**Kick-off: whiskered research robot**

Our touch researchers need a small mobile robot modelled on a foraging rat. It explores by whisker alone, and will be used to test models of how an animal moves its whiskers and turns toward a touch. We build one a year.

**Touch.** The models take a three-by-three grid of long whiskers on each side of the head and another grid of short ones on the snout. Each whisker is read for bending in two directions. On each side the front, middle and rear whiskers sweep independently: 60° at 4 Hz in short bouts, 60° at 2.5 Hz continuously, and forward until they point straight ahead. Each side also tips at least 10° both ways. The whiskers must feel a wall 250 mm to either side of the head's centre line. They will break, so they must be replaceable without dismantling the head.

**Reach.** The short whiskers must touch the floor ahead of the body, and the snout must reach 400 mm above the floor. It turns 50° to either side within a second, and presses with up to 0.5 N.

**Body.** It moves off in any direction without first turning its body, at 0.3 m/s, on level, dry laboratory floors. Without head and neck it stays within 550 x 300 mm. The whole robot weighs 5 kg at most, so that one person can lift it.

**Supply and computer.** It runs at 22.2 V nominal from rechargeable packs, for 45 minutes of work, or from our 24 V mains adapter with its 5.5 x 2.1 mm plug. It carries our PC/104 computer, 90 x 96 mm. A stop switch cuts every motor and leaves the computer running.

**Workshop.** A university robotics workshop makes it. One technician assembles it by hand, and there will be no production tooling for a single robot.

# The design

**What the touch task asks of the machine**

Three things move at once: whiskers at several hertz, a head that turns toward a contact, and a body that follows. The whiskers set the speeds. The neck, stretched out with the head at its end, sets the largest torques. The 5 kg limit rules out a heavy head, because each gram there also loads the neck and tips the body forward.

**Moving off in any direction**

Two driven wheels and a castor can't move sideways. Roller wheels can, but their rollers shake the body, and the whiskers would feel it. I take three wheels, each steered ±90° and driven both ways. Three also stand firmly without springs.

A motor in the fork would need 46 mm across it, and the fork turns in a circle of only 41 mm. Both motors therefore hang beside the fork. One steers through a belt, 18 to 30 teeth. The other drives a shaft down the hollow steering axis, then mitre gears and spur gears of 24 and 30 teeth. No motor lead twists. The price is that steering also turns the wheel, which software must cancel.

The 38 mm wheel runs at 200 rpm, which is 0.4 m/s. Its rated 0.3 N m gives 0.3 / 0.019 = 16 N at the tyre, so the three drives offer more than the tyres can grip under the robot's weight of 44 N. The steering motor's 0.5 N m becomes about 0.75 N m at the fork after losses. Scrubbing a tyre 11 mm wide under 22 N, half the robot's weight, takes about a tenth of that. The wheel's peak of 0.5 N m puts 26 N at the floor, and so 26 x 89 / 7 = 330 N on the steering bearings, which bear 1570 N static.

**A neck that reaches both floor and shelf**

A head fixed to the body would need the whole robot to move for each touch. I use three axes: elevation, pitch and yaw. Elevation lies 70 mm above the floor, the links are 130 and 50 mm, and the snout's face is 226 mm ahead of the yaw axis. Upright and straight, the snout stands 70 + 130 + 50 + 226 = 476 mm high. With the lower link 42° forward and the head about 30° down, the short whiskers touch the floor nearly 300 mm ahead of the body.

A planetary gearhead with 1° of play would let the snout wander 406 x 0.0175 = 7 mm. I choose strain-wave gears, 100 to 1, with frameless motors. About 1.3 kg lies beyond the elevation axis, with its centre some 0.2 m out when stretched: 1.3 x 9.81 x 0.2 = 2.6 N m. The snout's 0.5 N adds 0.2 N m. The joint is rated at 5 N m and peaks at 11. Pitch uses the same joint and needs about 1 N m. Yaw bears the head's weight only when the snout is raised or lowered, at most 0.57 x 9.81 x 0.1 = 0.6 N m, and is rated at 2.1. Each link straddles its joint between a thin output bearing and a small far bearing, so the gear carries no overhung link.

The stretched neck tries to tip the body over the front wheels with about 0.15 kg m. The packs and the rear drive unit alone hold it down with about 0.24 kg m.

**Whiskers that sweep in columns**

Eighteen separate whisker motors would add 12 x 13 = 156 g to the head, for a freedom that the brief doesn't ask for. One motor a side can't sweep the columns independently. Three motors a side, each turning an upright column of three whiskers, meet the need. A motor below its column would hang 24 mm lower, toward the floor, so each lies level, pointing inward, and drives through equal mitre gears.

A column with its gears and rotor has about 3.8e-5 kg m². A 60° sweep at 4 Hz has a peak acceleration of 331 rad/s², so it asks 0.013 N m against a peak of 0.024. At 2.5 Hz it asks 0.0035 N m rms against 0.01 rated. The speed peaks at 754°/s, and the drive gives 940.

The columns stand 45 mm apart on a frame that tips ±15° about an axis along the head's side. An array of about 0.15 kg, even with its centre 25 mm off that axis, needs 0.04 N m, and the tilt drive is rated at 0.07. The whiskers are 160, 190 and 220 mm long from front to rear. Pointed sideways, the level rear ones reach 315 mm from the centre line and the level middle ones 265. Those splayed 25° up and down reach 292 and 245.

**Reading a bend at the root**

Strain gauges on 27 roots would mean fine wiring on parts that break. Here each long whisker stands in an insert, held by a soft polyurethane plug in a rigid sleeve. A magnet under the insert tips above a three-axis Hall chip, so no wire touches the whisker. The short ones share one soft pad, 9 mm apart, over a board with nine chips. Bonded straight into it, one broken whisker would cost the pad and the other eight. Each therefore stands in an insert of its own, which comes out forward with its magnet and has a rim 1 mm thick for tweezers.

**Making one of each**

Most flat plates are laser-cut, the chassis from 3 mm 5052 sheet, about 410 x 250 mm. Gear and bearing housings are milled or turned from 6061, with a joint's seats bored in one set-up so that they share an axis. Shafts are 303 stainless, and the spur gears hobbed brass. Head, housing and covers are printed in ABS. Long prints lie so that their layers run along the load, and bearing seats are reamed after printing. Plugs and pad are cast cold.

The head's weak direction is up and down. The pitch drive's peak can press the snout with 11 / 0.276 = 40 N, so a keel 5 mm thick with a strut runs under the spine. I estimate that the head still bends about 1.6 mm, to be tested.

**Power, leads and the computer**

Two three-cell packs of 3 Ah in series give 22.2 V and slide out at the body's sides. The computer hangs under the housing's roof, above them. Motors, reducers, bearings, belts, packs and computer are bought. Six leads cross the elevation joint in a loop of 150 mm, of which the end of the range draws out 115. The stop switch breaks the motor rail. The computer's 5 V is taken ahead of it.

**Order of work and repair**

Follicles, neck joints and drive units are built on the bench. Drive units, housing and neck then bolt to the plate from below. The head goes on last by its yoke, and the whiskers after it. A broken long whisker comes out with its sleeve, which is held by a peelable adhesive, and a short one with its insert, held in the same way. Each drive motor lifts out with its slide and pulley.

**Check against the brief**

- Whisker grids: met, 18 long and 9 short, each read in two directions.
- Sweeps: met by calculation at 4 and 2.5 Hz; heating to be tested. Straight ahead is the end of the range.
- Tipping: met, ±15°.
- Wall at 250 mm: met by the rear column and the level whisker of the middle one. The middle column's splayed whiskers just miss it, at 245 mm, and the front column misses it, at 215 mm at most. Whether four whiskers a side are enough is still to be asked of the researchers. For all nine, the middle ones must grow to 197 mm and the front ones to 219.
- Whisker change: met. The long ones come out with their sleeves, the short ones forward with their inserts.
- Snout height and floor: met, 476 mm, and floor contact ahead of the body.
- Turn of 50°: met, about 0.42 s at 120°/s, with a range of ±60°.
- Press of 0.5 N: met, 2.6 + 0.2 = 2.8 N m at the elevation joint, rated at 5.
- Any direction at 0.3 m/s: met, 0.4 m/s, after up to a second of steering.
- Body size: met, 482 mm long and about 265 wide over its leads.
- Mass: estimated at 4.5 kg, to be weighed.
- Running time: about 2.9 A from 3 Ah gives 62 minutes, to be tested.
- Supply and adapter: 22.2 V and the 5.5 x 2.1 mm socket are met. Work takes 2.9 x 22.2 / 24 = 2.7 A from the adapter, whose rating I don't have yet.
- Computer: a 90 x 96 mm board fits, but only without its stacking connector, as the roof leaves 3.4 mm behind it. If the researchers' board has one, the housing must grow taller.
- Stop switch: met, but the head's 12 V comes from the motor rail, so whisker sensing stops too.
- One technician, no production tooling: met. The made pieces are cut, machined, printed or cast cold, and go together by hand in small groups.

Some weak spots stay open. No joint has a brake: without supply, or after a stop, the neck's motors are shorted and the head sinks slowly. If the researchers can't allow that, all three neck joints need holding brakes, as yaw too bears weight when the snout is raised or lowered. The neck's peak torque is for moments only, or its motors overheat and their housings can burn a hand. Each of these motors therefore has a thermistor in its windings, where the heat arises when the snout is jammed. At 50 °C there, the servo board shorts the motor by itself, and the head sinks slowly. The housing gets no hotter than the windings, and a hand bears 50 °C for a minute. Whether the neck can hold the head stretched out for a whole session below this limit has to be tested; if not, the elevation joint needs a balancing spring. Nothing is sealed, which suits dry floors only.

design.py (build123d, millimetres) builds the pieces and their assembly, and ends with product, the parts list, where each made piece names the folder of its shop programs. Part 1 of 4:

FILE: design.py
"""A whiskered head on a three-axis neck, carried by three steered and driven wheels."""

import math
from collections import defaultdict
from types import SimpleNamespace as Sizes

from build123d import *


# ---- Pose, degrees
ELEVATION = 23  # lower link behind upright
HEAD_PITCH = 0  # nose above level
HEAD_YAW = -57  # turned to the robot's right
TILT_RANGE, SWEEP_RANGE = 15, (-57, 63)  # the last is straight ahead
TILT = {1: 8, -1: 12}  # the arrays lean inward
SWEEP = {1: (39, 47, 37), -1: (-53, -50, -48)}  # ahead of square to the rail, front column first; 1 is the right side

# ---- Fasteners and fits
PITCH = {1.6: 0.35, 2: 0.4, 2.5: 0.45, 3: 0.5, 4: 0.7}
CLEAR = {1.6: 1.8, 2: 2.2, 2.2: 2.5, 2.5: 2.7, 2.9: 3.2, 3: 3.4, 4: 4.5}
PILOT = {2.2: 1.7, 2.9: 2.3}  # for tapping screws in ABS
SUNK = 2.24  # a countersunk head, in thread diameters
POST_THREAD, FORK_THREAD, CAP_THREAD, SIDE_THREAD, BASE_THREAD, STEM_THREAD, WING_THREAD, YAW_COVER_THREAD = 9, 5, 7, 6, 8.5, 9.5, 5.7, 5  # depths
LEAD_IN = 0.3
EDGE_BREAK = 0.3  # on both faces of the chassis plate; its programs cut it, and it isn't drawn
BOND = 0.04  # play of a bonded metal seat
SLIP = 0.02  # play of a dowel or journal that slides in
PRINT_PLAY, PRINT_BOND = 0.3, 0.2  # play of a loose and of a bonded part in a printed piece

# ---- Flanged ball bearings: bore, outside, width, flange diameter and thickness, inner ring's outside
BEARINGS = {
    "MF52": Sizes(d=2, od=5, w=2.5, flange=6.2, lip=0.6, ring=3, grams=0.25),
    "MF83": Sizes(d=3, od=8, w=3, flange=9.2, lip=0.6, ring=4.6, grams=0.7),
    "MF84": Sizes(d=4, od=8, w=3, flange=9.2, lip=0.6, ring=5.4, grams=0.6),
    "MF106": Sizes(d=6, od=10, w=3, flange=11.2, lip=0.6, ring=7.4, grams=0.8),
    "F6702": Sizes(d=15, od=21, w=4, flange=23, lip=0.8, ring=17, grams=3.9),
    "F6803": Sizes(d=17, od=26, w=5, flange=28, lip=1, ring=20, grams=9),
}
for bearing in BEARINGS.values():
    bearing.seat = bearing.od + BOND / 2  # for a bonded outer ring
MINI = BEARINGS["MF83"]
E_CLIP = Sizes(groove=2.3, od=6, t=0.6, mouth=1.94, wide=0.65)  # DIN 6799 and its groove

# ---- Chassis
PLATE_Z, PLATE_T = 17, 3
DECK = PLATE_Z + PLATE_T
TRACK, FRONT_X, REAR_X = 220, -84, 354
FORK_ROOM = 20.5  # radius that a fork needs to steer
PLATE_HALF = [(-10, 20, 25), (-70, 92, 4), (-72, 125.5, 0), (-34, 125.5, 20), (16, 83, 60), (62, 81, 60), (112, 120, 25), (230, 120, 20), (338, 86, 5)]  # x, y, corner radius
DECK_HOLE_AT, DECK_HOLE_D = (207, 27), 36
SPARE_HOLES, SPARE_D = [(-21, 64), (-11, 57), (-10, 76), (25, 47), (184, 58)], 4

# ---- Drive unit: origin on the floor under the steering axis, +x toward its motors
WHEEL_D, RIM_D, WHEEL_W = 38, 30, 11
AXLE_Z, CROSS_Z = WHEEL_D / 2, 46
FORK_W, FORK_IN, FORK_T = 27, 10.5, 4
FORK_HEAD_Z, FORK_TOP = 60, 79
FORK_SCREWS = [(-9, 75), (9, 75), (0, 66)]
FORK_SPARE_HOLE = (-8, 29)
STEER_BEARING = BEARINGS["F6803"]  # two, 7 apart, of 1570 N static: 26 N at the tyre put 330 N on them
STEER_SEAT = STEER_BEARING.od - 0.015  # a light press fit, so that they can be changed
STEER_D, STEER_BORE, STEER_FLAT, STEER_TOP = 12, 4.6, 5.4, 96.8  # the hollow steering shaft's end
TOP_Z, TOP_T = 80.6, 10
TOP_FRONT, TOP_R, TOP_SHOULDER, TOP_TAIL_R = -22, 18.5, 24, 11.5
CAP_Z, CAP_T, CAP_END, CAP_HOLE = 106.6, 3, 21, 8
CAP_SPACERS = [(-18, 0), (15.5, -16.2), (15.5, 16.2)]
POST_X, POST_Y, POST_D = 22.5, 11.2, 7
TIE = Sizes(z=(44, 68), w=2.5, t=0.8, leads=3, head=4)  # two hold the wheel sensor's lead to a post
MOTOR_D, MOTOR_SCREW_Y, MOTOR_POCKET, MOTOR_HOLE = 16, 5, 16.2, 4
STEER_HEAD_L, STEER_CAN_D, STEER_CAN_L, DRIVE_HEAD_L, DRIVE_CAN_L = 28, 13, 18, 16, 30
PULLEY_L, PULLEY_MIDDLE, PULLEY_SCREW, BELT_W, BELT_PITCH = 5.8, 3.1, Sizes(d=2.5, l=4), 4, 3  # 3GT
STEER_BELT = Sizes(teeth=58, big=30, small=18, apart=50.68, z=91.6, screw=(-6, 9.8))  # screw: where its motor's slide is clamped
DRIVE_BELT = Sizes(teeth=35, big=16, small=16, apart=28.5, z=97.4, screw=(3, 11.6))
BELTS = {"Steering": STEER_BELT, "Wheel": DRIVE_BELT}
# Each motor hangs in a slide, which is drawn back with 40 N and then clamped: that tensions its belt
SLIDE_X, SLIDE_T, SLIDE_TRAVEL, SLIDE_FLOOR, SLIDE_CUP, SLIDE_OPENING = 18, 4, 0.8, 2, 18.2, 16.4  # travel: each way
SLIDE_Z = TOP_Z + TOP_T - SLIDE_T
MOTOR_REACH = 3  # from a gearhead's face to its pulley
RELIEF = 0.3  # a shaft's shoulder stands back so far, so that its pulley bears on the bearing
SHAFT_D, SHAFT_FLAT = 4, 1.5
FORK_MITRE = Sizes(module=0.8, teeth=16, face=2.8, back=9.5, hub=9, bore=SHAFT_D, flat=SHAFT_FLAT)
SPUR_MODULE, PINION_TEETH, GEAR_TEETH, SPUR_BACKLASH = 1, 24, 30, 0.08
SPUR_Y, SPUR_W = 7.2, 2.5
PINION_HUB_D, PINION_HUB_L = 7, 4.4  # the hub and its flush set screw pass under the upright mitre gear's teeth
GEAR_BORE, GEAR_PIN_R = 10, 7.5
FOOT_SIDE = [(14, 0), (64, 0), (64, 12), (60, 26), (43, 26), (34, 12), (14, 7)]  # x, height
FOOT_W, FOOT_TOP_W, FOOT_SCREW, FOOT_SEAT = 28, 19, (47, 9.8), 13
SENSOR_L, SENSOR_W, SENSOR_SCREW_X, SENSOR_GAP = 24, 17, 9, 1
SENSOR_ARM = Sizes(l=13.8, w=11, t=2, screw_r=11.2, screw_angle=13, spacer=6.5)  # it carries the fork's magnet over the wheel's pulley
FORK_MAGNET_D, FORK_MAGNET_H = 6, 3
STEER_STOP = Sizes(angle=92, r=10, d=2, l=6)  # two dowels in the cap, which the arm meets

# ---- Neck joints: z along the axis, from the inner face of the output cheek
HUB_LIP = 0.6
CLAMP_T, CLAMP_BORE, CLAMP_PILOT = 3.6, BEARINGS["MF52"].seat, 1.2
ENCODER_D, ENCODER_T, ENCODER_SCREW_R = 19, 0.8, 7.8
IDLER_D, IDLER_RECESS = 6, (3.5, 2.5)
NOSE_FLOAT, YOKE_PLAY = 0.5, 0.3  # end room of a rotor in its front bearing, and of an idler pin in its cheek
DOWEL_OUT, DOWEL_TRAVEL = 2.5, 0.3  # how far a dowel reaches into a cheek or arm, and its room each way along a slot
LEAD_HOLE, SIGNAL_HOLE, LEAD_SLEEVE_L = 3, 2.5, 4
PHASE_LEAD, SIGNAL_LEAD, SQUEEZE = 1.8, 1.4, 0.2  # a sleeve's bore is so much smaller than its lead
LEAD_ROOM, LEAD_GROOVE_W = 3, 5  # for a stator's leads: behind its end turns, and in two grooves along its seat
SCREW_FLAT_L = 3  # under a wave generator's set screws
ANGLE_MAGNET_D, ANGLE_MAGNET_H, MAGNET_POCKET = 3, 1, 3.1


def joint_sizes(**given):
    """The heights in a joint follow from its reducer and its motor."""
    j = Sizes(**given)
    j.face = HUB_LIP + BEARINGS[j.bearing].lip
    j.spline = j.cup + j.depth
    j.spline_top = j.spline + j.spline_w
    j.top = j.spline_top + 1
    j.clamp = j.cup + j.boss_h
    j.set_screws = j.spline - j.hub_h / 2
    j.stack_z = j.top + j.winding
    j.wall = j.stack_z + j.stack + j.winding + LEAD_ROOM
    j.back = j.wall + MINI.w - MINI.lip
    j.encoder = j.back + 2.7
    j.length = j.back + 8.4
    j.cap_end = j.length - 1 - YOKE_PLAY
    j.idler = j.cap_end - 2.4
    j.seat = j.spline - 2.1 * j.screw + j.screw_l
    j.thread, j.head_room, j.floor = 2.6 * j.screw, 1.6 * j.screw + 0.9, j.cup - 1.2
    j.leads, j.signals = j.wall - LEAD_HOLE / 2 - 0.1, j.encoder - 1.5
    j.cap_wall = (j.od - ENCODER_D - 1) / 2  # which the encoder lead's sleeve lines from end to end
    return j


LARGE = joint_sizes(size=11, od=44, bearing="F6803", cup=7.6, depth=17.2, spline_d=40, spline_w=5, pcd=35, screw=2.5, screw_l=30, teeth_d=27.94, room=29.6,
                    boss=17.5, boss_h=2.35, boss_bore=7, out_pcd=12.5, dowel_l=16, hub=12.5, hub_h=3.6, shaft=5, flat=2, stator=28, stack=8, winding=2.5, rotor=17, rotor_bore=10)
SMALL = joint_sizes(size=8, od=34, bearing="F6702", cup=6.2, depth=15, spline_d=30, spline_w=4, pcd=25.5, screw=2, screw_l=25, teeth_d=20.32, room=21.6,
                    boss=13, boss_h=1.7, boss_bore=5, out_pcd=9, dowel_l=14, hub=8.3, hub_h=3.1, shaft=3, flat=1.25, stator=20, stack=6, winding=2, rotor=12, rotor_bore=7)

# ---- Neck links
NECK_Z, LOWER_L, UPPER_L = 70, 130, 50
CHEEK_Y, CHEEK_T = LARGE.length / 2, 3
SPLIT_Y = LARGE.top - CHEEK_Y  # where a housing ends and its motor begins
BASE_SIDE = [(-5, -50), (50, -50), (50, -40), (42, -8), (17, 12), (-5, 0)]  # about the elevation axis
BASE_SCREWS = [(x, y) for x in (1, 44) for y in (4, 21)]
BASE_DOWELS = [(x, 12.5) for x in (8, 37)]  # pressed into the plate; the base takes the first in a hole and the second in a slot
BASE_DOWEL = Sizes(d=3, l=8, hole=7, slot=6)  # the last two are depths
BASE_BOARD_AT, BASE_COVER_SEAT = (23, -36), SPLIT_Y + 20.4
SERVO_L, SERVO_W, SERVO_SCREW_X, BOARD_T, BOARD_SPACER = 38, 25, 16, 1.6, 3
BLOCK_X, BLOCK_Z, RING_Z, RING_D = (-17, 25), 25, (38, 44), 58
LOWER_SCREWS = [(-10, 31.5), (3, 31.5), (16, 31.5)]
STEM_W, STEM_Y, STEM_SCREW_X = 37, -9, 8
STEM_NECK_W, STEM_NECK_Z, STEM_SEAT, STEM_HEAD_ROOM = 24, 76, 32, 8
STEM_MIDDLE = (STEM_Y + SPLIT_Y) / 2
BLOCK_VENTS, VENT_D = [(3, -14), (3, 12)], 10  # lightening, and air for the boards
CONE_ROWS = [(44, 57, 57, 26), (52, 59, 59, 26), (62, 57, 58, 24), (72, 49, 51, 17), (82, 39, 44, 12)]  # height, depth, width, corner radius
WAIST_ROWS = [(82.3, 37, 41, 11), (92, 35, 39, 10), (104, 36, 39, 9), (114, 38, 39, 8)]
COVER_T, CONE_BOARD_Z, WAIST_SCREWS = 2, 60, (90, 98)
STEM_COVER_SCREWS = [(x, CONE_BOARD_Z) for x in (-SERVO_SCREW_X, SERVO_SCREW_X)] + [(0, z) for z in WAIST_SCREWS]
UPPER_R, UPPER_END = 18.5, -31
UPPER_SCREWS = [(-26.5, -13), (-26.5, 13)]
YAW_Z = -26  # output face of the yaw joint, under the pitch axis
EAR_X, EAR_Y, WING_Z, WING_X = (-36, -23), 20.5, -17, -30
YAW_COVER_R, YAW_COVER_SCREW = 22, (-32, 24)
YAW_SLOT = [(-62, 8), (-47, 6.5), (-36, -2)]
LEAD_CLIP = Sizes(w=5.4, gap=SIGNAL_LEAD - SQUEEZE, wall=0.8, base=1.2, l=4)  # one on each side of the pitch joint grips the yaw motor's three leads
CLIP_PAD, YAW_CLIP_Y, YAW_CLIP_WEDGE, WAIST_CLIP = 8, 1.6, 4.5, (18.5, 4.6, 94)  # their seats: under the yaw cover's rear edge, and on the waist's back

# ---- Head: origin on the yaw axis, level with the pitch axis, the nose toward -x
WEB_X, WEB_W = (-34, -28), 30
WEB_SCREWS = [(sum(WEB_X) / 2, y) for y in (5, -5)]
WEB_DOWELS = [(sum(WEB_X) / 2, y) for y in (11, -11)]  # they locate the arms; the yaw's peak of 4.8 N m puts 220 N on each
WEB_DOWEL = Sizes(d=2, l=8, hole=7)
FLANGE_PCD, FLANGE_Z, FLANGE_SPIGOT = 30, 0, 10  # four M3 and a spigot
ARM_R = {"lower": 11, "upper": 19}
YAW_CAP_D, YAW_CAP_H, YAW_CAP_SCREW_Y = 35, 5, 13
FLOOR_Z, BEAM_TOP, BEAM_X = -21, -11, (-46, -34)
POST_TOP, BRACE_TOP, BRACE_FOOT, HUB_SCREW = 18, 23, 62, (-39, 5)
SPINE_W, SPINE_END, SPINE_TIP = 6, (-197, 6), 6
KEEL_W = 5  # a rib and a strut under the spine carry the nose's load to the centre post
KEEL_SIDE = [(-180, 4), (-146, -9, 20), (-124, -9, 20), (-44, 17)]  # x, z of its top edge
KEEL_WINDOW = [(-104, -12, 1.5), (-48, -12, 3), (-48, 6.5, 3)]
NOSE_X, NOSE_T, NOSE_W, NOSE_TOP, NOSE_Z = -202, 6, 48, 40, 16
NOSE_GAP, HOLDER_T, HOLDER_W, NOSE_SCREW = 8, 8, 45, 18  # the nose of nine whiskers
HOLDER_LOBE = 11
NOSE_CLEAR, NOSE_HEAD_ROOM = 2.9, 5.5  # ISO 273 medium and DIN 974 for M2.5: they take up the scatter of the printed frame and holder
PAD_W, PAD_T, PAD_LIP, NOSE_PITCH, NOSE_WHISKER, NOSE_RIM = 29, 4, 1.5, 9, 79, 1  # the last: thickness of an insert's rim, on the pad's front
SIDE_AT, SIDE_ANGLE = (-110, 58, 8), 27  # the tilt axis, at the middle column

# ---- Side array: x along the tilt axis toward the rear, y outward
COLUMN_PITCH = 45
COLUMNS = (-COLUMN_PITCH, 0, COLUMN_PITCH)
WHISKERS = (160, 190, 220)
FRONT_UPRIGHT, REAR_UPRIGHT, SIDE_W = (-84, -76), (82, 91), 14
BAR_Z, BAR_OUT, WELL_Z, SWEEP_MOTOR_Z = (-16.5, -6), 11, -13.6, -8
BAR_NOTCH = Sizes(w=13, deep=3, high=7)  # in the bar's outer face, at each column
HEAD_MITRE = Sizes(module=0.5, teeth=16, face=1.8, back=7.4, hub=6.6, bore=3, flat=1)
SMALL_MOTOR_D, SMALL_MOTOR_L, SMALL_MOTOR_FACE = 12, 24, 8
SMALL_MOTOR_FLATS, SMALL_GEARHEAD_L, GEAR_WAY = 10, 11, 9.4  # across the flats, which take its torque; the way for its gear
COLLAR_Y, TILT_COLLAR_Y, COLLAR_R, COLLAR_SCREW = (-17.5, -8.8), (-21.5, -12.5), 8.5, 10
COLLAR_BORE, COLLAR_FLATS = SMALL_MOTOR_D + 0.1, SMALL_MOTOR_FLATS + 0.1
TILT_X, PIVOT_GAP, POST_T = 68, 1, 7.5
TILT_STOP = Sizes(angle=16.5, w=5, h=6)  # a lug on the rear post stops an array that leans inward, before its motors reach the side board
POST_DOWEL = Sizes(d=2, l=14, recess=2.5, hole=6)  # it locates a rear post; pliers reach its end in the recess
CARRIER_L, CARRIER_W, LEG_T = 42, 13, 4.5
CARRIER_Z = SWEEP_MOTOR_Z + HEAD_MITRE.back + CARRIER_L / 2
RAIL_Z, RAIL_T, RAIL_BOSS_D, RAIL_BOSS_H, RAIL_WAIST, RAIL_SCREW_Y = CARRIER_Z + CARRIER_L / 2 + 1, 4.5, 17, 8, 9, 3.6
RAIL_SEAT = RAIL_T - 1.8  # its screws' heads lie flush
RAIL_GROOVE = Sizes(r=11.5, w=3, deep=0.6)  # in its underside, round each column, where the top follicle's rim sweeps past
SOCKET_Y, SOCKET_OUTER, SPLAY, SOCKET_D, SOCKET_L = 4, (2.5, 11.5), 25, 14, 9
SLEEVE_D, SLEEVE_BORE, SLEEVE_Z, SLEEVE_L = 11, 8, 4, 9
PLUG_L, INSERT_D, INSERT_L, ROOT_L, WHISKER_D, TIP_D = 6, 3.6, 8, 6, 2, 1
ROOT_MAGNET_D, ROOT_MAGNET_H = 3, 1.5
RIBBON_WAY, RIBBON_HIGH, RIBBON_GRIP, RIBBON_Z = 6.8, 2, 3.5, -11  # the way of the whisker boards' eight leads
RIBBON_WIRE, RIBBON_PITCH = 0.7, 0.72
MAGNET_SEAT, COLLAR_EAR, POST_SEAT, NOSE_SEAT = MINI.w - 0.4, 4.5, 6, 2.6
HALL_W, HALL_T, HALL_GAP = 9.5, 0.8, 3.7  # the last: from an angle board's face to its magnet's seat
SIDE_BOARD = Sizes(x=10, y=-29, z=-17, t=1.2, long=92, short=72, w=38, screws=[(-32, -6), (32, -6)])

# ---- Housing and what it carries
BOX_X, BOX_Y, BOX_TOP, BOX_T = (73, 168), 88, 64, 2
BOX_POST = 9
BOX_POSTS = [(x, y * (BOX_Y - BOX_POST / 2)) for x in (BOX_X[0] + BOX_POST / 2, BOX_X[1] - BOX_POST / 2) for y in (-1, 1)]
PACK_X, PACK_L, PACK_H = (84, 138), 91, 24
PACK_PLAY, PACK_ROOM, PACK_END = 1.5, 4.4, 2.9  # at each side of a pack; above it, where it may swell by a tenth; and at its end
PACK_PAD, PAD_SHEETS = Sizes(l=34, w=16), {"Guide pad": 2, "Pack pad": 6, "Cover pad": 4}  # the foam in these gaps is squeezed by a quarter
BAY_X, BAY_TOP, BAY_END = (PACK_X[0] - PACK_PLAY, PACK_X[1] + PACK_PLAY), DECK + PACK_H + PACK_ROOM, PACK_L + PACK_END
LEDGE_X, LEDGE_Y = (BAY_X[0] + PACK_PAD.w / 2 + 0.5, BAY_X[1] - PACK_PAD.w / 2 - 0.5), BOX_Y - BOX_T - PACK_PAD.l / 2  # the middles of the pads above the packs
PACK_OUTLET = Sizes(x=-4, w=10, h=3.4)  # where a pack's leads leave it
POD_SIDE, POD_TOP, POD_SEAT = [(75, 95), (129, 110), (163, 113)], 59, 92
POD_SCREWS = [(x, z) for x in (79, 143) for z in (29, 54)]
PC104_L, PC104_W, PC104_Z, SOLDER_TAILS = 90.2, 95.9, 57, 1.5  # PC/104
PC104_HOLES = [(-40, -42.9), (40, -42.9), (-36.2, 42.9), (37.5, 42.9)]  # PC/104, seen from the side of its parts
COMPUTER = Pos(sum(BOX_X) / 2, 0, PC104_Z + BOARD_T) * Rot(180, 0, 0)  # it hangs from the roof, parts down
PORTS = [Sizes(y=28, w=16, h=13.5, l=21, mouth=(11.9, 8.4)), Sizes(y=11, w=14.5, h=7, l=14, mouth=(12.5, 5.1))]  # RJ45 and USB A, on its rear edge
PORT_WINDOW = Sizes(y=(-38, -1), z=(42, 58))  # wide enough for their plugs' bodies
COMPUTER_SOCKETS, COMPUTER_SOCKET = {"supply": -4, "bridge": -15}, Sizes(w=9, l=7, h=4.5)  # side entry, on its left edge
HEAT_SINK_Y = -20
RACK_T = 2
HARNESS_SLOT = Sizes(x=111, y=-59, l=20, w=10)  # under the bridge board
BRIDGE = Sizes(x=100, y=-43, z=77, l=48, w=66, screw=(20.5, 29.5))
POWER = Sizes(x=148, y=-23, z=70, l=36, w=110, screw=(14.5, 51.5))
BAY = Sizes(x=(89.5, 120.5, 151.5), y=62, z=70, l=26, w=50, screw=(0, 21.5), top=81, wall=3)
RACK_SCREWS = [(x, y) for x, y in BOX_POSTS if y < 0] + [(x, BAY.y) for x in BAY.x[::2]]  # all beside the computer
SWITCHES, JACK_AT = {"Stop switch": (40, 33), "Main switch": (-56, 33)}, (62, 33)  # y, z on the rear wall
CONNECTORS = {"Line": (40, 10, 9), "Plug": (16, 10, 7), "Flat": (16, 8, 3.5)}  # mated pairs: length, width, height
PACK_NOTCH = Sizes(x=(101.5, 119), z=50)  # open at one side, so that packs and cover come away with their plugs on
HARNESS_CLIP = Sizes(y=-4.8, z=61, w=14.6, gap=1.9, wall=1.2, base=1.8, l=6)  # on the housing's front
LINK_CLIP_Z = 28.5  # a second one on the link block's back; the elevation's slack hangs between the two
INSERT_M3, INSERT_M25, INSERT_M2 = (4, 5), (3.5, 5), (3, 4)  # heat-set inserts: hole, length

# ---- Sockets and wire holes on the boards: family, x, y and turn. No plug goes into a socket of a higher voltage
SOCKET_H = {"SH": 4.3, "GH": 5.7, "PH": 6, "EH": 6, "XH": 7, "VH": 10.9, "Micro-Fit": 10, "Pico-Lock": 1}
SIDE_ENTRY = {"Pico-Lock": 4.5}  # from a socket's middle to its mouth
BOARD_FACE = {"Side board": SIDE_BOARD.t, "Wheel sensor board": HALL_T}
SOCKETS = {
    "Power board": {"battery": ("VH", -8, -41, 0), "switch": ("VH", -8, 42, 0), "mains": ("VH", 8, 42, 0), "computer": ("XH", -13, 0.5, 90), "bridge": ("PH", -12.5, -11, 270), "head": ("Micro-Fit", 11.5, 8, 90),
                    "elevation": ("EH", -9, 19, 0), "pitch": ("EH", 9, 19, 0), "yaw": ("EH", 9, 26, 0), "right": ("PH", -9, 26, 0), "left": ("PH", -9, 33, 0), "rear": ("PH", 9, 33, 0), "main": ("GH", 11, -16.2, 0)},
    "Bridge board": {"bus": ("PH", -19, 14, 90), "head": ("PH", -19, -2, 90), "computer": ("SH", 0, 28, 0)},
    "Drive board": {"bus": ("PH", -6.8, 16, 0), "sensor": ("SH", 7, 16, 0), "steering": ("SH", -6.3, -15.5, 0), "wheel": ("SH", 6.3, -15.5, 0)},
    "Servo board": {"bus": ("EH", -10.3, -9.3, 0), "motor": ("Pico-Lock", 6, 7.8, 180), "encoder": ("SH", 1.9, -9.3, 0), "halls": ("SH", 11.7, -9.3, 0)},
    "Side board": {**{name: ("SH", 12.5 * (k - 2), -15.5, 0) for k, name in enumerate(("column 1", "column 2", "column 3", "angles"))}, "motors": ("GH", 25.5, -15, 0), "bus": ("PH", 0, -9, 0)},
    "Nose board": {"bus": ("SH", 0, 17.5, 0)},
    "Wheel sensor board": {"sensor": ("SH", 0, -5, 0)},
    "Encoder board": {"wires": (None, -4.2, 0, 90)},
    "Hall board": {"wires": (None, 0, -3.5, 0)},
}
NOSE_LEAD_Z = NOSE_Z + SOCKETS["Nose board"]["bus"][2]

CUT = Mode.SUBTRACT
STAND = (Align.CENTER, Align.CENTER, Align.MIN)
X, Y, Z = Vector(1, 0, 0), Vector(0, 1, 0), Vector(0, 0, 1)
ENCODER_WAY = X.rotate(Axis.Z, 150)  # between two of a joint's screws
LEAD_WAYS = {LEAD_HOLE: Y, SIGNAL_HOLE: ENCODER_WAY}  # of a stator's phases and of its Hall sensors


# ---------------------------------------------------------------- Features
def block(x0, x1, y0, y1, z0, z1, mode=Mode.ADD):
    with Locations(((x0 + x1) / 2, (y0 + y1) / 2, (z0 + z1) / 2)):
        Box(abs(x1 - x0), abs(y1 - y0), abs(z1 - z0), mode=mode)


def aim(at, way, across=None):
    """The place at a point whose z axis points that way."""
    return Plane(at, x_dir=across, z_dir=way).location


def rod(d, at, way, length, mode=Mode.ADD):
    with Locations(aim(at, way)):
        Cylinder(d / 2, length, align=STAND, mode=mode)


def hole(d, at, way, depth):
    rod(d, at, way, depth, CUT)


def countersink(d, at, way):
    with Locations(aim(at, way)):
        Cone(d / 2, 0, d / 2, align=STAND, mode=CUT)


def seat(d, at, way, depth):
    """A reamed or bored hole with its lead-in."""
    hole(d, at, way, depth)
    with Locations(aim(at, way)):
        Cone(d / 2 + LEAD_IN, d / 2 - LEAD_IN, 2 * LEAD_IN, align=STAND, mode=CUT)


def tapped(d, at, way, depth):
    """A blind thread, drilled three pitches deeper."""
    hole(d, at, way, depth)
    hole(d - PITCH[d], at, way, depth + 3 * PITCH[d])


def sunk(d, at, way, depth):
    hole(CLEAR[d], at, way, depth)
    countersink(SUNK * d, at, way)


def circle(d, count, start=0):
    return [(d / 2 * math.cos(a), d / 2 * math.sin(a)) for a in (math.radians(start + 360 * k / count) for k in range(count))]


def outline(points, plane=Plane.XY):
    """A face through corners (u, v) or (u, v, radius)."""
    with BuildSketch(plane) as face:
        Polygon(*[p[:2] for p in points], align=None)
        for p in points:
            if len(p) > 2 and p[2]:
                fillet(face.vertices().sort_by_distance((p[0], p[1], 0))[0], p[2])
    return face.sketch


def prism(points, plane, start, end, mode=Mode.ADD):
    extrude(outline(points, plane.offset(start)), end - start, dir=plane.z_dir, mode=mode)


def oblong(d, travel, points, z0, z1):
    """Slots in which a part of that diameter moves so far each way along x."""
    with BuildSketch(Plane.XY.offset(z0)) as slots:
        with Locations(*points):
            SlotCenterToCenter(2 * travel, d)
    extrude(slots.sketch, z1 - z0, mode=CUT)


def dowel_slot(d, at, way, z=0, deep=CHEEK_T):
    """Upward from the face at z, with a lead-in. It holds a dowel across that way only."""
    for width, depth, taper in ((d + SLIP, deep, 0), (d + SLIP + 2 * LEAD_IN, LEAD_IN, 45)):
        with BuildSketch(Plane.XY.offset(z)) as slot:
            SlotCenterPoint(at, Vector(at) + Vector(way).normalized() * DOWEL_TRAVEL, width)
        extrude(slot.sketch, depth, taper=taper, mode=CUT)


def both_sides(half):
    return half + [(p[0], -p[1], *p[2:]) for p in reversed(half)]


def tangent(centre, r, point, side):
    """Where a line from the point touches the circle; side 1 lies anticlockwise of the point."""
    dx, dy = point[0] - centre[0], point[1] - centre[1]
    a = math.atan2(dy, dx) + side * math.acos(r / math.hypot(dx, dy))
    return centre[0] + r * math.cos(a), centre[1] + r * math.sin(a)


def lobe(centre, r, corners):
    """A disc drawn out to the corners, which run anticlockwise."""
    with BuildSketch() as face:
        with Locations(centre):
            Circle(r)
        add(outline([tangent(centre, r, corners[0], -1), *corners, tangent(centre, r, corners[-1], 1), centre]))
    return face.sketch


def contour(z, steps, inside=False):
    """Corners (r, z) of a turned face: steps (diameter, end) from z on. Ends and edges that lead in are chamfered."""
    points, way = [], 1 if inside else -1
    for k, (d, end) in enumerate(steps):
        r, edge = d / 2, min(LEAD_IN, (end - z) / 3)
        for at, other, run in ((z, k - 1, 1), (end, k + 1, -1)):
            free = way * (steps[other][0] - d) / 2 if 0 <= other < len(steps) else 1
            corner = [(r + way * edge, at), (r, at + run * edge)] if free > 2 * LEAD_IN and d > 0 and edge > 0.25 else [(r, at)]
            points += corner[::run]
        z = end
    return points


def turned(z, outside, bore=None):
    """A turned body about the z axis."""
    revolve(outline(contour(z, outside) + contour(z, bore or [(0, outside[-1][1])], True)[::-1], Plane.XZ), Axis.Z)


def flat(across, z0, z1):
    """The flat of a D shaft, toward +x."""
    block(across, across + 5, -5, 5, z0, z1, CUT)


def d_bore(d, across, z0, z1):
    with BuildSketch(Plane.XY.offset(z0)) as bore:
        Circle((d + BOND) / 2)
        with Locations((across + BOND / 2 + d / 2, 0)):
            Rectangle(d, 2 * d, mode=CUT)
    extrude(bore.sketch, z1 - z0, mode=CUT)


def half_tooth(module, teeth, r, backlash):
    """Half the angle that an involute tooth of 20 degrees fills at that radius."""
    pitch, involute = module * teeth / 2, lambda a: math.tan(a) - a
    base = pitch * math.cos(math.radians(20))
    return (math.pi * module / 2 - backlash) / (2 * pitch) + involute(math.radians(20)) - involute(math.acos(min(base / r, 1)))


def toothed(count, flank):
    """A wheel's outline from three points (radius, angle) of a flank, root first."""
    at = lambda r, a: (r * math.cos(a), r * math.sin(a))
    step = 2 * math.pi / count
    with BuildSketch() as face:
        with BuildLine():
            for a in (k * step for k in range(count)):
                up, down = [at(r, a - b) for r, b in flank], [at(r, a + b) for r, b in flank[::-1]]
                ThreePointArc(*up)
                Line(up[2], down[0])
                ThreePointArc(*down)
                Line(down[2], at(flank[0][0], a + step - flank[0][1]))
        make_face()
    return face.sketch


def spur(teeth):
    radii = [SPUR_MODULE * (teeth / 2 + h) for h in (-1.25, 0, 1)]
    return toothed(teeth, [(r, half_tooth(SPUR_MODULE, teeth, r, SPUR_BACKLASH)) for r in radii])


SIDE_VIEW = Plane((0, 0, 0), X, -Y)  # draws x and z; offsets run toward -y
END_VIEW = Plane.YZ


# ---------------------------------------------------------------- Standard parts
def hexagon_socket(across, top, depth):
    with BuildSketch(Plane.XY.offset(top)) as socket:
        RegularPolygon(across / 2, 6, major_radius=False)
    extrude(socket.sketch, -depth, mode=CUT)


def shank(d, length):
    return [(0, -length), (d / 2 - 0.6 * PITCH[d], -length), (d / 2, 0.6 * PITCH[d] - length)]


def make_cap_screw(d, length):
    head, key = {1.6: (3, 1.5), 2: (3.8, 1.5), 2.5: (4.5, 2), 3: (5.5, 2.5), 4: (7, 3)}[d]
    with BuildPart() as screw:
        revolve(outline([*shank(d, length), (d / 2, 0), (head / 2, 0), (head / 2, 0.9 * d), (head / 2 - 0.1 * d, d), (0, d)], Plane.XZ), Axis.Z)
        hexagon_socket(key, d, 0.55 * d)
    return screw.part


def make_sunk_screw(d, length):
    with BuildPart() as screw:
        revolve(outline([*shank(d, length), (d / 2, (1 - SUNK) * d / 2), (SUNK * d / 2, 0), (0, 0)], Plane.XZ), Axis.Z)
        hexagon_socket({2: 1.3, 2.5: 1.5, 3: 2, 4: 2.5}[d], 0, 0.44 * d)
    return screw.part


def make_tapping_screw(d, length):
    head, high = {2.2: (4.2, 1.8), 2.9: (5.5, 2.4)}[d]
    with BuildPart() as screw:
        revolve(outline([(0, -length), (0.1 * d, -length), (d / 2, 0.8 * d - length), (d / 2, 0), (head / 2, 0), (head / 2, 0.58 * high), (head / 3, high), (0, high)], Plane.XZ), Axis.Z)
        with Locations((0, 0, high)), PolarLocations(0, 2, angular_range=180):
            Box(0.55 * head, 0.12 * head, high, mode=CUT)
    return screw.part


def make_set_screw(d, length):
    with BuildPart() as screw:
        revolve(outline([*shank(d, length), (d / 2, 0), (0, 0)], Plane.XZ), Axis.Z)
        hexagon_socket({2: 0.9, 2.5: 1.3}[d], 0, 0.5 * d + 0.1)
    return screw.part


def make_e_clip():
    """Its mouth opens toward +x."""
    c = E_CLIP
    with BuildPart() as clip:
        Cylinder(c.od / 2, c.t, align=STAND)
        Hole(c.groove / 2)
        block(0, c.od, -c.mouth / 2, c.mouth / 2, 0, c.t, CUT)
    return clip.part


def make_dowel(d, length):
    with BuildPart() as pin:
        Cylinder(d / 2, length, align=STAND)
        chamfer(pin.edges().filter_by(GeomType.CIRCLE), min(0.1 * d, 0.15 * length))
    return pin.part


def make_sleeve(d, bore, length):
    with BuildPart() as sleeve:
        Cylinder(d / 2, length, align=STAND)
        Hole(bore / 2)
    return sleeve.part


def make_spacer(d, length):
    return make_sleeve(2 * d, CLEAR[d], length)


def make_insert(d, length):
    with BuildPart() as insert:
        rod(d + 1, (0, 0, 0), -Z, length)
        Hole(d / 2)
    return insert.part


def make_outer_ring(b):
    """The flange lies on z = 0; the ring carries the shields."""
    r, inner, shield, edge = b.od / 2, b.ring / 2 + 0.1, (b.od + b.ring) / 4 + 0.2, 0.2
    with BuildPart() as ring:
        revolve(outline([(inner, edge), (shield, edge), (shield, 0), (b.flange / 2, 0), (b.flange / 2, b.lip), (r, b.lip), (r, b.w - edge), (r - edge, b.w),
                         (shield, b.w), (shield, b.w - edge), (inner, b.w - edge)], Plane.XZ), Axis.Z)
    return ring.part


def make_inner_ring(b):
    with BuildPart() as ring:
        Cylinder(b.ring / 2, b.w, align=STAND)
        Hole(b.d / 2)
        chamfer(ring.edges().filter_by(GeomType.CIRCLE).sort_by(SortBy.RADIUS)[:2], 0.15)
    return ring.part


def make_mitre_gear(g):
    """The cone's apex is the origin; the teeth run toward it."""
    r, root2 = g.module * g.teeth / 2, math.sqrt(2)
    slant, small = r * root2, 1 - g.face / (r * root2)
    on_back = lambda h, f=1: (f * (r + h / root2), f * (r - h / root2))
    flank = [(on_back(h)[0] / on_back(h)[1], root2 * half_tooth(g.module, g.teeth * root2, slant + h, 0.16 * g.module)) for h in (-1.25 * g.module, 0, 1.02 * g.module)]
    tip, heel = 0.95 * g.module, -1.6 * g.module
    with BuildPart() as gear:
        loft([Plane.XY.offset(z) * toothed(g.teeth, [(z * t, a) for t, a in flank]) for z in (0.4 * r, 1.3 * r)], ruled=True)
        rod(g.hub, (0, 0, r), Z, g.back - r)
        revolve(outline([(0, on_back(heel, small)[1]), on_back(heel, small), on_back(tip, small), on_back(tip), on_back(heel), (g.hub / 2 - 0.1, on_back(heel)[1]), (g.hub / 2 - 0.1, g.back), (0, g.back)], Plane.XZ), Axis.Z, mode=Mode.INTERSECT)
        d_bore(g.bore, g.flat, 0, g.back)
    return gear.part


def pitch_radius(teeth):
    return teeth * BELT_PITCH / (2 * math.pi)


def belt_point(b, s, h):
    """The point s along the belt, clockwise from the top of its big pulley, and h outside its pitch line."""
    r1, r2 = pitch_radius(b.big), pitch_radius(b.small)
    a = math.asin((r1 - r2) / b.apart)
    run, wrap = b.apart * math.cos(a), r2 * (math.pi - 2 * a)
    if s < run:
        return (r1 + h) * math.sin(a) + s * math.cos(a), (r1 + h) * math.cos(a) - s * math.sin(a)
    if s < run + wrap:
        t = math.pi / 2 - a - (s - run) / r2
        return b.apart + (r2 + h) * math.cos(t), (r2 + h) * math.sin(t)
    if s < 2 * run + wrap:
        s -= run + wrap
        return b.apart + (r2 + h) * math.sin(a) - s * math.cos(a), -(r2 + h) * math.cos(a) - s * math.sin(a)
    t = a - math.pi / 2 - (s - 2 * run - wrap) / r1
    return (r1 + h) * math.cos(t), (r1 + h) * math.sin(t)


def groove_angle(b, small):
    """The direction in which one of the belt's teeth lies on that pulley."""
    x, y = belt_point(b, (math.ceil(b.apart / BELT_PITCH) + 1.5 if small else b.teeth - 2.5) * BELT_PITCH, 0)
    return math.degrees(math.atan2(y, x - small * b.apart))


def make_belt(b):
    back, land, tooth = 0.85, 0.34, [(-0.9, 0), (-0.45, 1.02), (0.45, 1.02), (0.9, 0)]
    r1, r2 = pitch_radius(b.big) + back, pitch_radius(b.small) + back
    with BuildPart() as belt:
        with BuildSketch():
            Circle(r1)
            with Locations((b.apart, 0)):
                Circle(r2)
            a = math.asin((r1 - r2) / b.apart)
            add(outline(both_sides([(r1 * math.sin(a), r1 * math.cos(a)), (b.apart + r2 * math.sin(a), r2 * math.cos(a))])))
            add(outline([belt_point(b, (k + 0.5) * BELT_PITCH + u, -land - h) for k in range(b.teeth) for u, h in tooth]), mode=CUT)
        extrude(amount=BELT_W / 2, both=True)
    return belt.part


ARM_SCREWS = [circle(2 * SENSOR_ARM.screw_r, 1, 180 + side * SENSOR_ARM.screw_angle)[0] for side in (-1, 1)]


def make_pulley(teeth, bore, across, boss_d, groove=0, side_holes=()):
    """Flanged, with a D bore, a tapped hole onto its flat, and a low boss at z = 0."""
    r, boss, flange = pitch_radius(teeth) - 0.38, 0.4, 0.6
    with BuildPart() as pulley:
        with BuildSketch(Plane.XY.offset(boss)):
            Circle(r)
            with PolarLocations(r, teeth, groove):
                Polygon((0.45, 1.11), (-1.14, 0.68), (-1.14, -0.68), (0.45, -1.11), align=None, mode=CUT)
        extrude(amount=PULLEY_L - boss)
        for z in (boss, PULLEY_L - flange):
            rod(2 * r + 2.6, (0, 0, z), Z, flange)
        rod(boss_d, (0, 0, 0), Z, boss)
        d_bore(bore, across, 0, PULLEY_L)
        hole(PULLEY_SCREW.d, (0, 0, PULLEY_MIDDLE), X, r)
        for x, y in side_holes:
            hole(2, (x, y, boss), Z, PULLEY_L)
    return pulley.part


def make_motor_pulley(belt):
    return make_pulley(belt.small, HEAD_MITRE.bore, HEAD_MITRE.flat, MINI.ring)


def make_tyre():
    with BuildPart() as tyre:
        Cylinder(WHEEL_D / 2, WHEEL_W)
        fillet(tyre.edges().filter_by(GeomType.CIRCLE), 2.5)
        Hole(RIM_D / 2)
    return tyre.part


def make_gearhead(length):
    """Its face lies on z = 0, the shaft leaves toward +z."""
    with BuildPart() as head:
        turned(-length, [(MOTOR_D, 0)])
        hole(3.04, (0, 0, 0), -Z, 6)
        for y in (-MOTOR_SCREW_Y, MOTOR_SCREW_Y):
            hole(2, (0, y, 0), -Z, 4.5)
    return head.part


def make_motor_can(gearhead, d, length):
    with BuildPart() as can:
        turned(-gearhead - length, [(d - 1.5, -gearhead - length + 2), (d, -gearhead)])
    return can.part


def make_motor_shaft(length, flat_from):
    with BuildPart() as shaft:
        turned(-5.9, [(3, length)])
        flat(HEAD_MITRE.flat, flat_from, length)
    return shaft.part


def make_small_gearmotor(round_for):
    """Two flats, across y, begin that far behind its face."""
    with BuildPart() as motor:
        turned(-SMALL_MOTOR_L, [(SMALL_MOTOR_D - 2.5, 1.5 - SMALL_MOTOR_L), (SMALL_MOTOR_D, -SMALL_GEARHEAD_L - 0.5), (SMALL_MOTOR_D - 0.4, -SMALL_GEARHEAD_L), (SMALL_MOTOR_D, 0)])
        for side in (-1, 1):
            block(-SMALL_MOTOR_D, SMALL_MOTOR_D, side * SMALL_MOTOR_FLATS / 2, side * SMALL_MOTOR_D, -SMALL_MOTOR_L, -round_for, CUT)
        hole(3.04, (0, 0, 0), -Z, 6)
    return motor.part


def make_circular_spline(j):
    with BuildPart() as ring:
        turned(j.spline, [(j.spline_d, j.spline_top)])
        Hole(0.501 * j.teeth_d)  # teeth of 0.3 mm are drawn as smooth faces
        with PolarLocations(j.pcd / 2, 6):
            Hole(CLEAR[j.screw] / 2)
    return ring.part


def output_circle(j, start=0):
    """Three screws and, between them, three dowels of the same size."""
    return circle(j.out_pcd, 3, start), circle(j.out_pcd, 3, start + 60)


def output_holes(j, screw, dowel):
    for d, points in zip((screw, dowel), output_circle(j)):
        with Locations(*points):
            Hole(d / 2)


def make_flexspline(j):
    r, t, b = 0.4965 * j.teeth_d, 0.012 * j.teeth_d, j.boss / 2
    with BuildPart() as cup:
        revolve(outline([(j.boss_bore / 2, j.cup), (b, j.cup), (b, j.cup + t / 2), (r - 4 * t, j.cup + t / 2), (r - t / 2, j.cup + 4 * t), (r - t / 2, j.spline - t), (r, j.spline), (r, j.spline_top),
                         (r - 1.5 * t, j.spline_top), (r - 1.5 * t, j.cup + 4.5 * t), (r - 4.5 * t, j.cup + 1.5 * t), (b, j.cup + 1.5 * t), (b, j.clamp), (j.boss_bore / 2, j.clamp)], Plane.XZ), Axis.Z)
        output_holes(j, CLEAR[j.screw], CLEAR[j.screw])
    return cup.part


def make_wave_generator(j):
    """Its hub points into the cup."""
    race = 0.82 * j.teeth_d
    with BuildPart() as plug:
        turned(j.spline - j.hub_h, [(j.hub, j.spline), (0.95 * j.teeth_d, j.spline_top)], [(j.shaft, j.spline_top)])
        with BuildSketch(Plane.XY.offset(j.spline_top)):
            Circle(race / 2 + 0.7)
            Circle(race / 2 - 0.7, mode=CUT)
        extrude(amount=-1, mode=CUT)
        for way in (X, Y):
            hole(2, (0, 0, j.set_screws), way, j.hub)
    return plug.part


def stator_slots(j, play):
    inner, outer = j.rotor / 2 + 1, j.stator / 2 - 1.6
    with BuildSketch(Plane.XY.offset(j.stack_z)) as slots:
        with PolarLocations((inner + outer) / 2, 9):
            Rectangle(outer - inner - play, 0.2 * j.rotor - play)
    return slots.sketch


def make_stator_stack(j):
    with BuildPart() as stack:
        rod(j.stator, (0, 0, j.stack_z), Z, j.stack)
        hole(j.rotor + 0.6, (0, 0, 0), Z, j.wall)
        extrude(stator_slots(j, 0), j.stack, mode=CUT)
    return stack.part


def make_windings(j):
    with BuildPart() as coils:
        for z in (j.top, j.stack_z + j.stack):
            rod(j.stator - 2.4, (0, 0, z), Z, j.winding)
        hole(j.rotor + 1.6, (0, 0, 0), Z, j.wall)
        extrude(stator_slots(j, 0.1), j.stack)
    return coils.part


def make_rotor(j):
    with BuildPart() as rotor:
        turned(j.stack_z, [(j.rotor, j.stack_z + j.stack)], [(j.rotor_bore, j.stack_z + j.stack)])
    return rotor.part


def make_pack():
    with BuildPart() as pack:
        Box(PACK_X[1] - PACK_X[0], PACK_L, PACK_H, align=STAND)
        fillet(pack.edges().filter_by(Axis.Y), 3)
        o = PACK_OUTLET
        block(o.x - o.w / 2, o.x + o.w / 2, -PACK_L / 2, o.w - PACK_L / 2, PACK_H, PACK_H + o.h)
    return pack.part


def make_pack_pad(name):
    with BuildPart() as pad:
        with BuildSketch():
            RectangleRounded(PACK_PAD.l, PACK_PAD.w, 1)
        extrude(amount=PAD_SHEETS[name])
    return pad.part


def make_computer():
    """Its solder side lies on z = 0. It is bought without the stacking connector; its tall parts stand behind the packs."""
    edge, top, s = PC104_L / 2, BOARD_T, COMPUTER_SOCKET
    with BuildPart() as board:
        Box(PC104_L, PC104_W, top, align=STAND)
        with Locations(*PC104_HOLES):
            Hole(CLEAR[2.9] / 2)
        block(2 - edge, edge - 2, -38, 38, -SOLDER_TAILS, 0)  # the room of its solder tails and small parts
        with Locations((0, HEAT_SINK_Y, top)):
            block(20, 43, -17.5, 17.5, 0, 2)
            with GridLocations(0, 4.8, 1, 8):
                block(20, 43, -0.7, 0.7, 2, 9.5)
        for port in PORTS:
            block(edge - port.l, edge, port.y - port.w / 2, port.y + port.w / 2, top, top + port.h)
            with Locations((edge, port.y, top + port.h / 2)):
                Box(port.l, *port.mouth, mode=CUT)
        for x in COMPUTER_SOCKETS.values():
            block(x - s.w / 2, x + s.w / 2, PC104_W / 2 - s.l, PC104_W / 2, top, top + s.h)
        block(2, 10, -30, 20, top, top + 4)
        block(-38, -26, -26, 12, top, top + 3)
    return board.part


def make_connector(length, width, height):
    """A plug in its receptacle; the leads enter along z, and the latch lies toward +y."""
    with BuildPart() as pair:
        block(-width / 2, width / 2, -height / 2, height / 2, -length / 2, length / 10)
        block(0.4 - width / 2, width / 2 - 0.4, -height / 2, height / 2 - 0.4, 0, length / 2)
        chamfer(pair.edges().filter_by(Axis.Z), 0.3)
        block(-width / 6, width / 6, 0, height / 2 + 0.8, -length / 10, length / 4)
    return pair.part


def make_ribbon_sleeve():
    """It grips a column's ribbon where that leaves the carrier."""
    with BuildPart() as sleeve:
        Box(RIBBON_WAY - BOND, RIBBON_HIGH - BOND, RIBBON_GRIP, align=STAND)
        Box(7 * RIBBON_PITCH + RIBBON_WIRE - SQUEEZE, RIBBON_WIRE - SQUEEZE, RIBBON_GRIP, align=STAND, mode=CUT)
    return sleeve.part


def make_cable_tie():
    """Drawn tight round a post on the z axis and the lead on its -y side."""
    r, off = POST_D / 2, (POST_D + TIE.leads) / 2 - 0.5
    lean = math.asin((POST_D - TIE.leads) / 2 / off)
    with BuildPart() as tie:
        for wall, mode in ((TIE.t, Mode.ADD), (0, CUT)):
            with BuildSketch() as loop:
                ends = [(0, r + wall), (-off, TIE.leads / 2 + wall)]
                for y, radius in ends:
                    with Locations((0, y)):
                        Circle(radius)
                add(outline([(side * radius * math.cos(lean), y - radius * math.sin(lean)) for side in (1, -1) for y, radius in ends[::side]]))
            extrude(loop.sketch, TIE.w / 2, both=True, mode=mode)
        with Locations(Rot(0, 0, -45)):
            block(r + TIE.t / 2, r + TIE.head, -TIE.head / 2, TIE.head / 2, -TIE.head / 2, TIE.head / 2)
    return tie.part


def make_cable_clip(c):
    """Its adhesive base lies on x = 0; the leads run along z."""
    with BuildPart() as clip:
        prism(both_sides([(0, c.w / 2 + c.wall), (-c.base - c.gap - c.wall, c.w / 2 + c.wall, 1)]), Plane.XY, -c.l / 2, c.l / 2)
        block(-c.base - c.gap, -c.base, -c.w / 2, c.w / 2, -c.l, c.l, CUT)
    return clip.part


def make_switch():
    with BuildPart() as switch:
        block(-9.5, 9.5, -6.35, 6.35, -11, 0)
        block(-10.5, 10.5, -7.5, 7.5, 0, 2)
        prism([(-8.3, 2), (8.3, 2), (8.3, 5.1), (0, 3.1), (-8.3, 3.1)], SIDE_VIEW, -5, 5)
        for x in (-3.5, 3.5):
            block(x - 0.4, x + 0.4, -2.4, 2.4, -17.1, -11)
    return switch.part


def make_jack():
    with BuildPart() as jack:
        revolve(outline([(0, -13), (3.25, -13), (3.25, -8), (4, -8), (4, 0), (5, 0), (5, 2), (2.85, 2), (2.85, -7), (1, -7), (1, 1), (0, 1)], Plane.XZ), Axis.Z)
    return jack.part


def make_jack_nut():
    with BuildPart() as nut:
        with BuildSketch():
            RegularPolygon(13 / 2, 6, major_radius=False)
            Circle(4, mode=CUT)
        extrude(amount=4)
    return nut.part


# ---------------------------------------------------------------- Chassis and housing
UNITS = {"left": Pos(FRONT_X, -TRACK / 2), "right": Pos(FRONT_X, TRACK / 2), "rear": Pos(REAR_X, 0) * Rot(0, 0, 180)}

def on_units(x, y):
    return [tuple((unit * Pos(x, side * y)).position)[:2] for unit in UNITS.values() for side in (-1, 1)]


def make_chassis_plate():
    with BuildPart() as plate:
        with BuildSketch() as face:
            add(outline(both_sides(PLATE_HALF)))
            with Locations(*UNITS.values()):
                Circle(FORK_ROOM, mode=CUT)
            fillet([v for v in face.vertices() for unit in UNITS.values() if abs((Vector(v) - unit.position).length - FORK_ROOM) < 0.01 and abs(v.Y - unit.position.Y) > 1], 1.5)
            with Locations(*both_sides([DECK_HOLE_AT])):
                Circle(DECK_HOLE_D / 2, mode=CUT)
            with Locations(*both_sides(SPARE_HOLES)):
                Circle(SPARE_D / 2, mode=CUT)
        extrude(amount=PLATE_T)
        for d, points in ((CLEAR[3], on_units(POST_X, POST_Y)), (2.5, on_units(*FOOT_SCREW)), (CLEAR[4], BASE_SCREWS), (BASE_DOWEL.d, BASE_DOWELS), (CLEAR[2.9], BOX_POSTS)):
            with Locations(*points):
                Hole(d / 2)
    return plate.part


def harness_slot(z0, z1):
    s = HARNESS_SLOT
    oblong(s.w, (s.l - s.w) / 2, [(s.x, s.y)], z0, z1)


COMPUTER_SCREWS = [tuple((COMPUTER * Pos(x, y)).position)[:2] for x, y in PC104_HOLES]


def make_housing():
    (x0, x1), roof = BOX_X, BOX_TOP - BOX_T
    with BuildPart() as box:
        block(x0, x1, -BOX_Y, BOX_Y, DECK, BOX_TOP)
        fillet(box.edges().filter_by(Axis.Z), 3)
        block(x0 + BOX_T, x1 - BOX_T, BOX_T - BOX_Y, BOX_Y - BOX_T, DECK, roof, CUT)
        for x, y in BOX_POSTS:
            rod(BOX_POST - 0.4, (x, y, DECK), Z, roof - DECK)
        for side in (-1, 1):
            # Guides for a pack, ledges for its pads, and posts for its cover's screws
            inner = side * (LEDGE_Y - PACK_PAD.l / 2)
            for x, way, ledge in zip(BAY_X, (-1, 1), LEDGE_X):
                block(x, x + way * BOX_T, inner, side * (BOX_Y - 1), DECK, roof)
                block(x, 2 * ledge - x, inner, side * (BOX_Y - 1), BAY_TOP, roof)
                block(x, x + way * (BOX_POST - 1), side * (BOX_Y - BOX_POST), side * (BOX_Y - 1), DECK, roof)
            block(*BAY_X, side * (BOX_Y - 3), side * BOX_Y, DECK, BAY_TOP, CUT)
            block(*PACK_NOTCH.x, side * (BOX_Y - 3), side * BOX_Y, DECK, PACK_NOTCH.z, CUT)
            for x, z in POD_SCREWS:
                hole(PILOT[2.2], (x, side * BOX_Y, z), -side * Y, 6.5)
        for x, y in COMPUTER_SCREWS:
            rod(2 * INSERT_M3[0], (x, y, PC104_Z + BOARD_T), Z, roof - PC104_Z - BOARD_T)
            hole(INSERT_M3[0], (x, y, PC104_Z), Z, BOX_TOP - PC104_Z)
        for x, y in BOX_POSTS:
            hole(PILOT[2.9], (x, y, DECK), Z, 7.5)
        for x, y in RACK_SCREWS:
            rod(6, (x, y, roof), -Z, 4.5)
            hole(PILOT[2.2], (x, y, BOX_TOP), -Z, 5.4)
        harness_slot(roof, BOX_TOP)
        for x, y, count in ((x0, -8, 8), (x1 - BOX_T, 1 - HEAT_SINK_Y, 6)):  # vents for the computer
            with Locations((x, y, 52)), GridLocations(0, 7, 1, count):
                block(0, BOX_T, -1.5, 1.5, -5, 5, CUT)
        block(x1 - BOX_T, x1, *PORT_WINDOW.y, *PORT_WINDOW.z, CUT)
        for y, z in SWITCHES.values():
            block(x1 - BOX_T, x1, y - 9.6, y + 9.6, z - 6.45, z + 6.45, CUT)
        hole(8.2, (x1, *JACK_AT), -X, BOX_T)
        block(x1 - BOX_T, x1, 3, 24, DECK, DECK + 14, CUT)  # way for the supply leads
    return box.part


def make_battery_cover(side):
    (x0, y0), (x1, y1), (x2, y2) = POD_SIDE
    low, (p0, p1) = DECK + PRINT_PLAY, (sum(PACK_X) / 2 + way * PACK_PAD.l / 2 for way in (-1, 1))
    in_wall = lambda x: (x, y0 + (x - x0) * (y1 - y0) / (x1 - x0) - 1.5)
    with BuildPart() as cover:
        prism([(x0, BOX_Y), (x0, y0, 1), (x1, y1, 30), (x2, y2, 3), (x2, BOX_Y)], Plane.XY, low, POD_TOP)
        chamfer(cover.edges().group_by(Axis.Z)[-1].filter_by(lambda e: e.center().Y > BOX_Y + 0.1), 0.8)
        prism([(BAY_X[0], BOX_Y), (BAY_X[0], y0 - 0.2), (x1, y1 - 2.4, 27), (x2 - BOX_T, y2 - 2.4), (x2 - BOX_T, BOX_Y)], Plane.XY, low + 1.4, POD_TOP - BOX_T, CUT)
        block(*BAY_X, BOX_Y, y0 - 0.2, low, low + 2, CUT)
        prism([(p0, BAY_END), (p1, BAY_END), in_wall(p1), in_wall(p0)], Plane.XY, low, DECK + (PACK_H + PACK_PAD.w) / 2)  # seat of the pad that keeps the pack in
        for x, z in POD_SCREWS:
            if x > x1:
                rod(7.4, (x, BOX_Y, z), Y, y1 - BOX_Y)
            hole(CLEAR[2.2], (x, BOX_Y, z), Y, POD_SEAT - BOX_Y)
            hole(4.6, (x, POD_SEAT, z), Y, y2 - POD_SEAT)
        if side < 0:
            block(PACK_NOTCH.x[0] + 2, PACK_NOTCH.x[1], BOX_Y, y2, PACK_NOTCH.z, POD_TOP, CUT)
            mirror(about=Plane.XZ, mode=Mode.REPLACE)
    return cover.part


def board_screws(b, x=None):
    return sorted({((b.x if x is None else x) + i * b.screw[0], b.y + k * b.screw[1]) for i in (-1, 1) for k in (-1, 1)})


def make_board_rack():
    top, reach = BOX_TOP + RACK_T, BAY.w / 2 + 1
    with BuildPart() as rack:
        block(*BOX_X, -BOX_Y, BOX_Y, BOX_TOP, top)
        fillet(rack.edges().filter_by(Axis.Z), 3)
        block(*BOX_X, BAY.y - reach - BAY.wall, BAY.y + reach + BAY.wall, BOX_TOP, BAY.top)
        for x in BAY.x:
            block(x - BAY.l / 2 - 1, x + BAY.l / 2 + 1, BAY.y - reach, BAY.y + reach, top, BAY.top, CUT)
            for y in (BAY.y - reach, BAY.y + reach):  # notches for the leads
                block(x - 6, x + 6, y - BAY.wall - 1, y + BAY.wall + 1, BAY.top - 4, BAY.top, CUT)
        # Corner clips and side bars round the bridge board
        for x, y in board_screws(BRIDGE):
            i, k = math.copysign(1, x - BRIDGE.x), math.copysign(1, y - BRIDGE.y)
            block(x - 3.5 * i, x + 6.5 * i, y - 3.5 * k, y + 6.5 * k, top, BRIDGE.z + 3)
        for i in (-1, 1):
            block(BRIDGE.x + i * (BRIDGE.l / 2 + PRINT_PLAY), BRIDGE.x + i * (BRIDGE.l / 2 + 3), BRIDGE.y - BRIDGE.w / 2, BRIDGE.y + BRIDGE.w / 2, top, BRIDGE.z - 2)
        with Locations((BRIDGE.x, BRIDGE.y, BRIDGE.z)):
            Box(BRIDGE.l + 2 * PRINT_PLAY, BRIDGE.w + 2 * PRINT_PLAY, 5, align=STAND, mode=CUT)
        for z, points in ((BRIDGE.z, board_screws(BRIDGE)), (POWER.z, board_screws(POWER)), *((BAY.z, board_screws(BAY, x)) for x in BAY.x)):
            for x, y in points:
                rod(5.6, (x, y, top), Z, z - top)
                hole(PILOT[2.2], (x, y, z), -Z, 6)
        with Locations(*RACK_SCREWS):
            Hole(CLEAR[2.2] / 2)
        harness_slot(BOX_TOP, top)
    return rack.part


def make_board(length, width, thickness=BOARD_T, holes=(), d=CLEAR[2.2], corner=1.5):
    with BuildPart() as board:
        with BuildSketch():
            RectangleRounded(length, width, corner)
            for at in holes:
                with Locations(at):
                    Circle(d / 2, mode=CUT)
        extrude(amount=thickness)
    return board.part


def corners(x, y):
    return sorted({(i * x, k * y) for i in (-1, 1) for k in (-1, 1)})


def make_bridge_board():
    return make_board(BRIDGE.l, BRIDGE.w, holes=corners(*BRIDGE.screw))


def make_power_board():
    return make_board(POWER.l, POWER.w, holes=corners(*POWER.screw))


def make_drive_board():
    return make_board(BAY.l, BAY.w, holes=corners(*BAY.screw))


def make_servo_board():
    return make_board(SERVO_L, SERVO_W, holes=corners(SERVO_SCREW_X, 0), d=CLEAR[2.5])


def make_wheel_sensor_board():
    return make_board(SENSOR_L, SENSOR_W, HALL_T, corners(SENSOR_SCREW_X, 0), CLEAR[2], 3)


def make_hall_board():
    return make_board(HALL_W, HALL_W, HALL_T, corner=1)


def make_nose_board():
    return make_board(HOLDER_W - 1, HOLDER_W - 1, holes=corners(NOSE_SCREW, NOSE_SCREW), d=NOSE_CLEAR)


def make_encoder_board():
    with BuildPart() as board:
        Cylinder(ENCODER_D / 2 + 0.3, ENCODER_T, align=STAND)
        with Locations(*corners(0, ENCODER_SCREW_R)):
            Hole(CLEAR[1.6] / 2)
    return board.part


def make_side_board():
    b = SIDE_BOARD
    with BuildPart() as board:
        prism([(-b.long / 2, b.w / 2, 2), (-b.short / 2, -b.w / 2, 2), (b.short / 2, -b.w / 2, 2), (b.long / 2, b.w / 2, 2)], Plane.XY, 0, b.t)
        with Locations(*b.screws):
            Hole(CLEAR[2.2] / 2)
    return board.part


# ---------------------------------------------------------------- Drive unit
def make_drive_foot():
    high = max(z for _, z in FOOT_SIDE)
    with BuildPart() as foot:
        prism([(x, z, 4 * (z > FOOT_SIDE[-1][1])) for x, z in FOOT_SIDE], SIDE_VIEW, -FOOT_W / 2, FOOT_W / 2)
        prism([(-FOOT_W / 2, 0), (FOOT_W / 2, 0), (FOOT_W / 2, 10, 15), (FOOT_TOP_W / 2, high + 1), (-FOOT_TOP_W / 2, high + 1), (-FOOT_W / 2, 10, 15)], END_VIEW, 0, 70, Mode.INTERSECT)
        prism(both_sides([(0, FOOT_W / 2 + 0.1), (FOOT_SIDE[1][0] + 0.1, FOOT_W / 2 + 0.1, FOOT_W / 2)]), Plane.XY, 0, high, Mode.INTERSECT)
        Hole(FORK_ROOM)
        for side in (-1, 1):
            hole(POST_D + PRINT_PLAY, (POST_X, side * POST_Y, 0), Z, high)
            block(0, POST_X, side * POST_Y - POST_D / 2, side * POST_Y + POST_D / 2, 0, high, CUT)
            block(0, POST_X + 2, side * POST_Y, side * FOOT_W, 0, high, CUT)
            hole(CLEAR[2.5], (FOOT_SCREW[0], side * FOOT_SCREW[1], 0), Z, FOOT_SEAT)
            hole(5, (FOOT_SCREW[0], side * FOOT_SCREW[1], FOOT_SEAT), Z, high)
            block(FOOT_SCREW[0] - 2.5, FOOT_SCREW[0] + 2.5, side * FOOT_SCREW[1], side * FOOT_W, FOOT_SEAT, high, CUT)
        oblong(STEER_CAN_D + 2 * PRINT_PLAY, SLIDE_TRAVEL, [(STEER_BELT.apart, 0)], STEER_BELT.z - MOTOR_REACH - STEER_HEAD_L - STEER_CAN_L - DECK - 0.5, high)
        block(STEER_BELT.apart - 14, STEER_BELT.apart, -2, 2, high - 6, high, CUT)  # the steering motor's lead
    return foot.part


POST_STEPS = (0, [(POST_D, TOP_Z - DECK)])
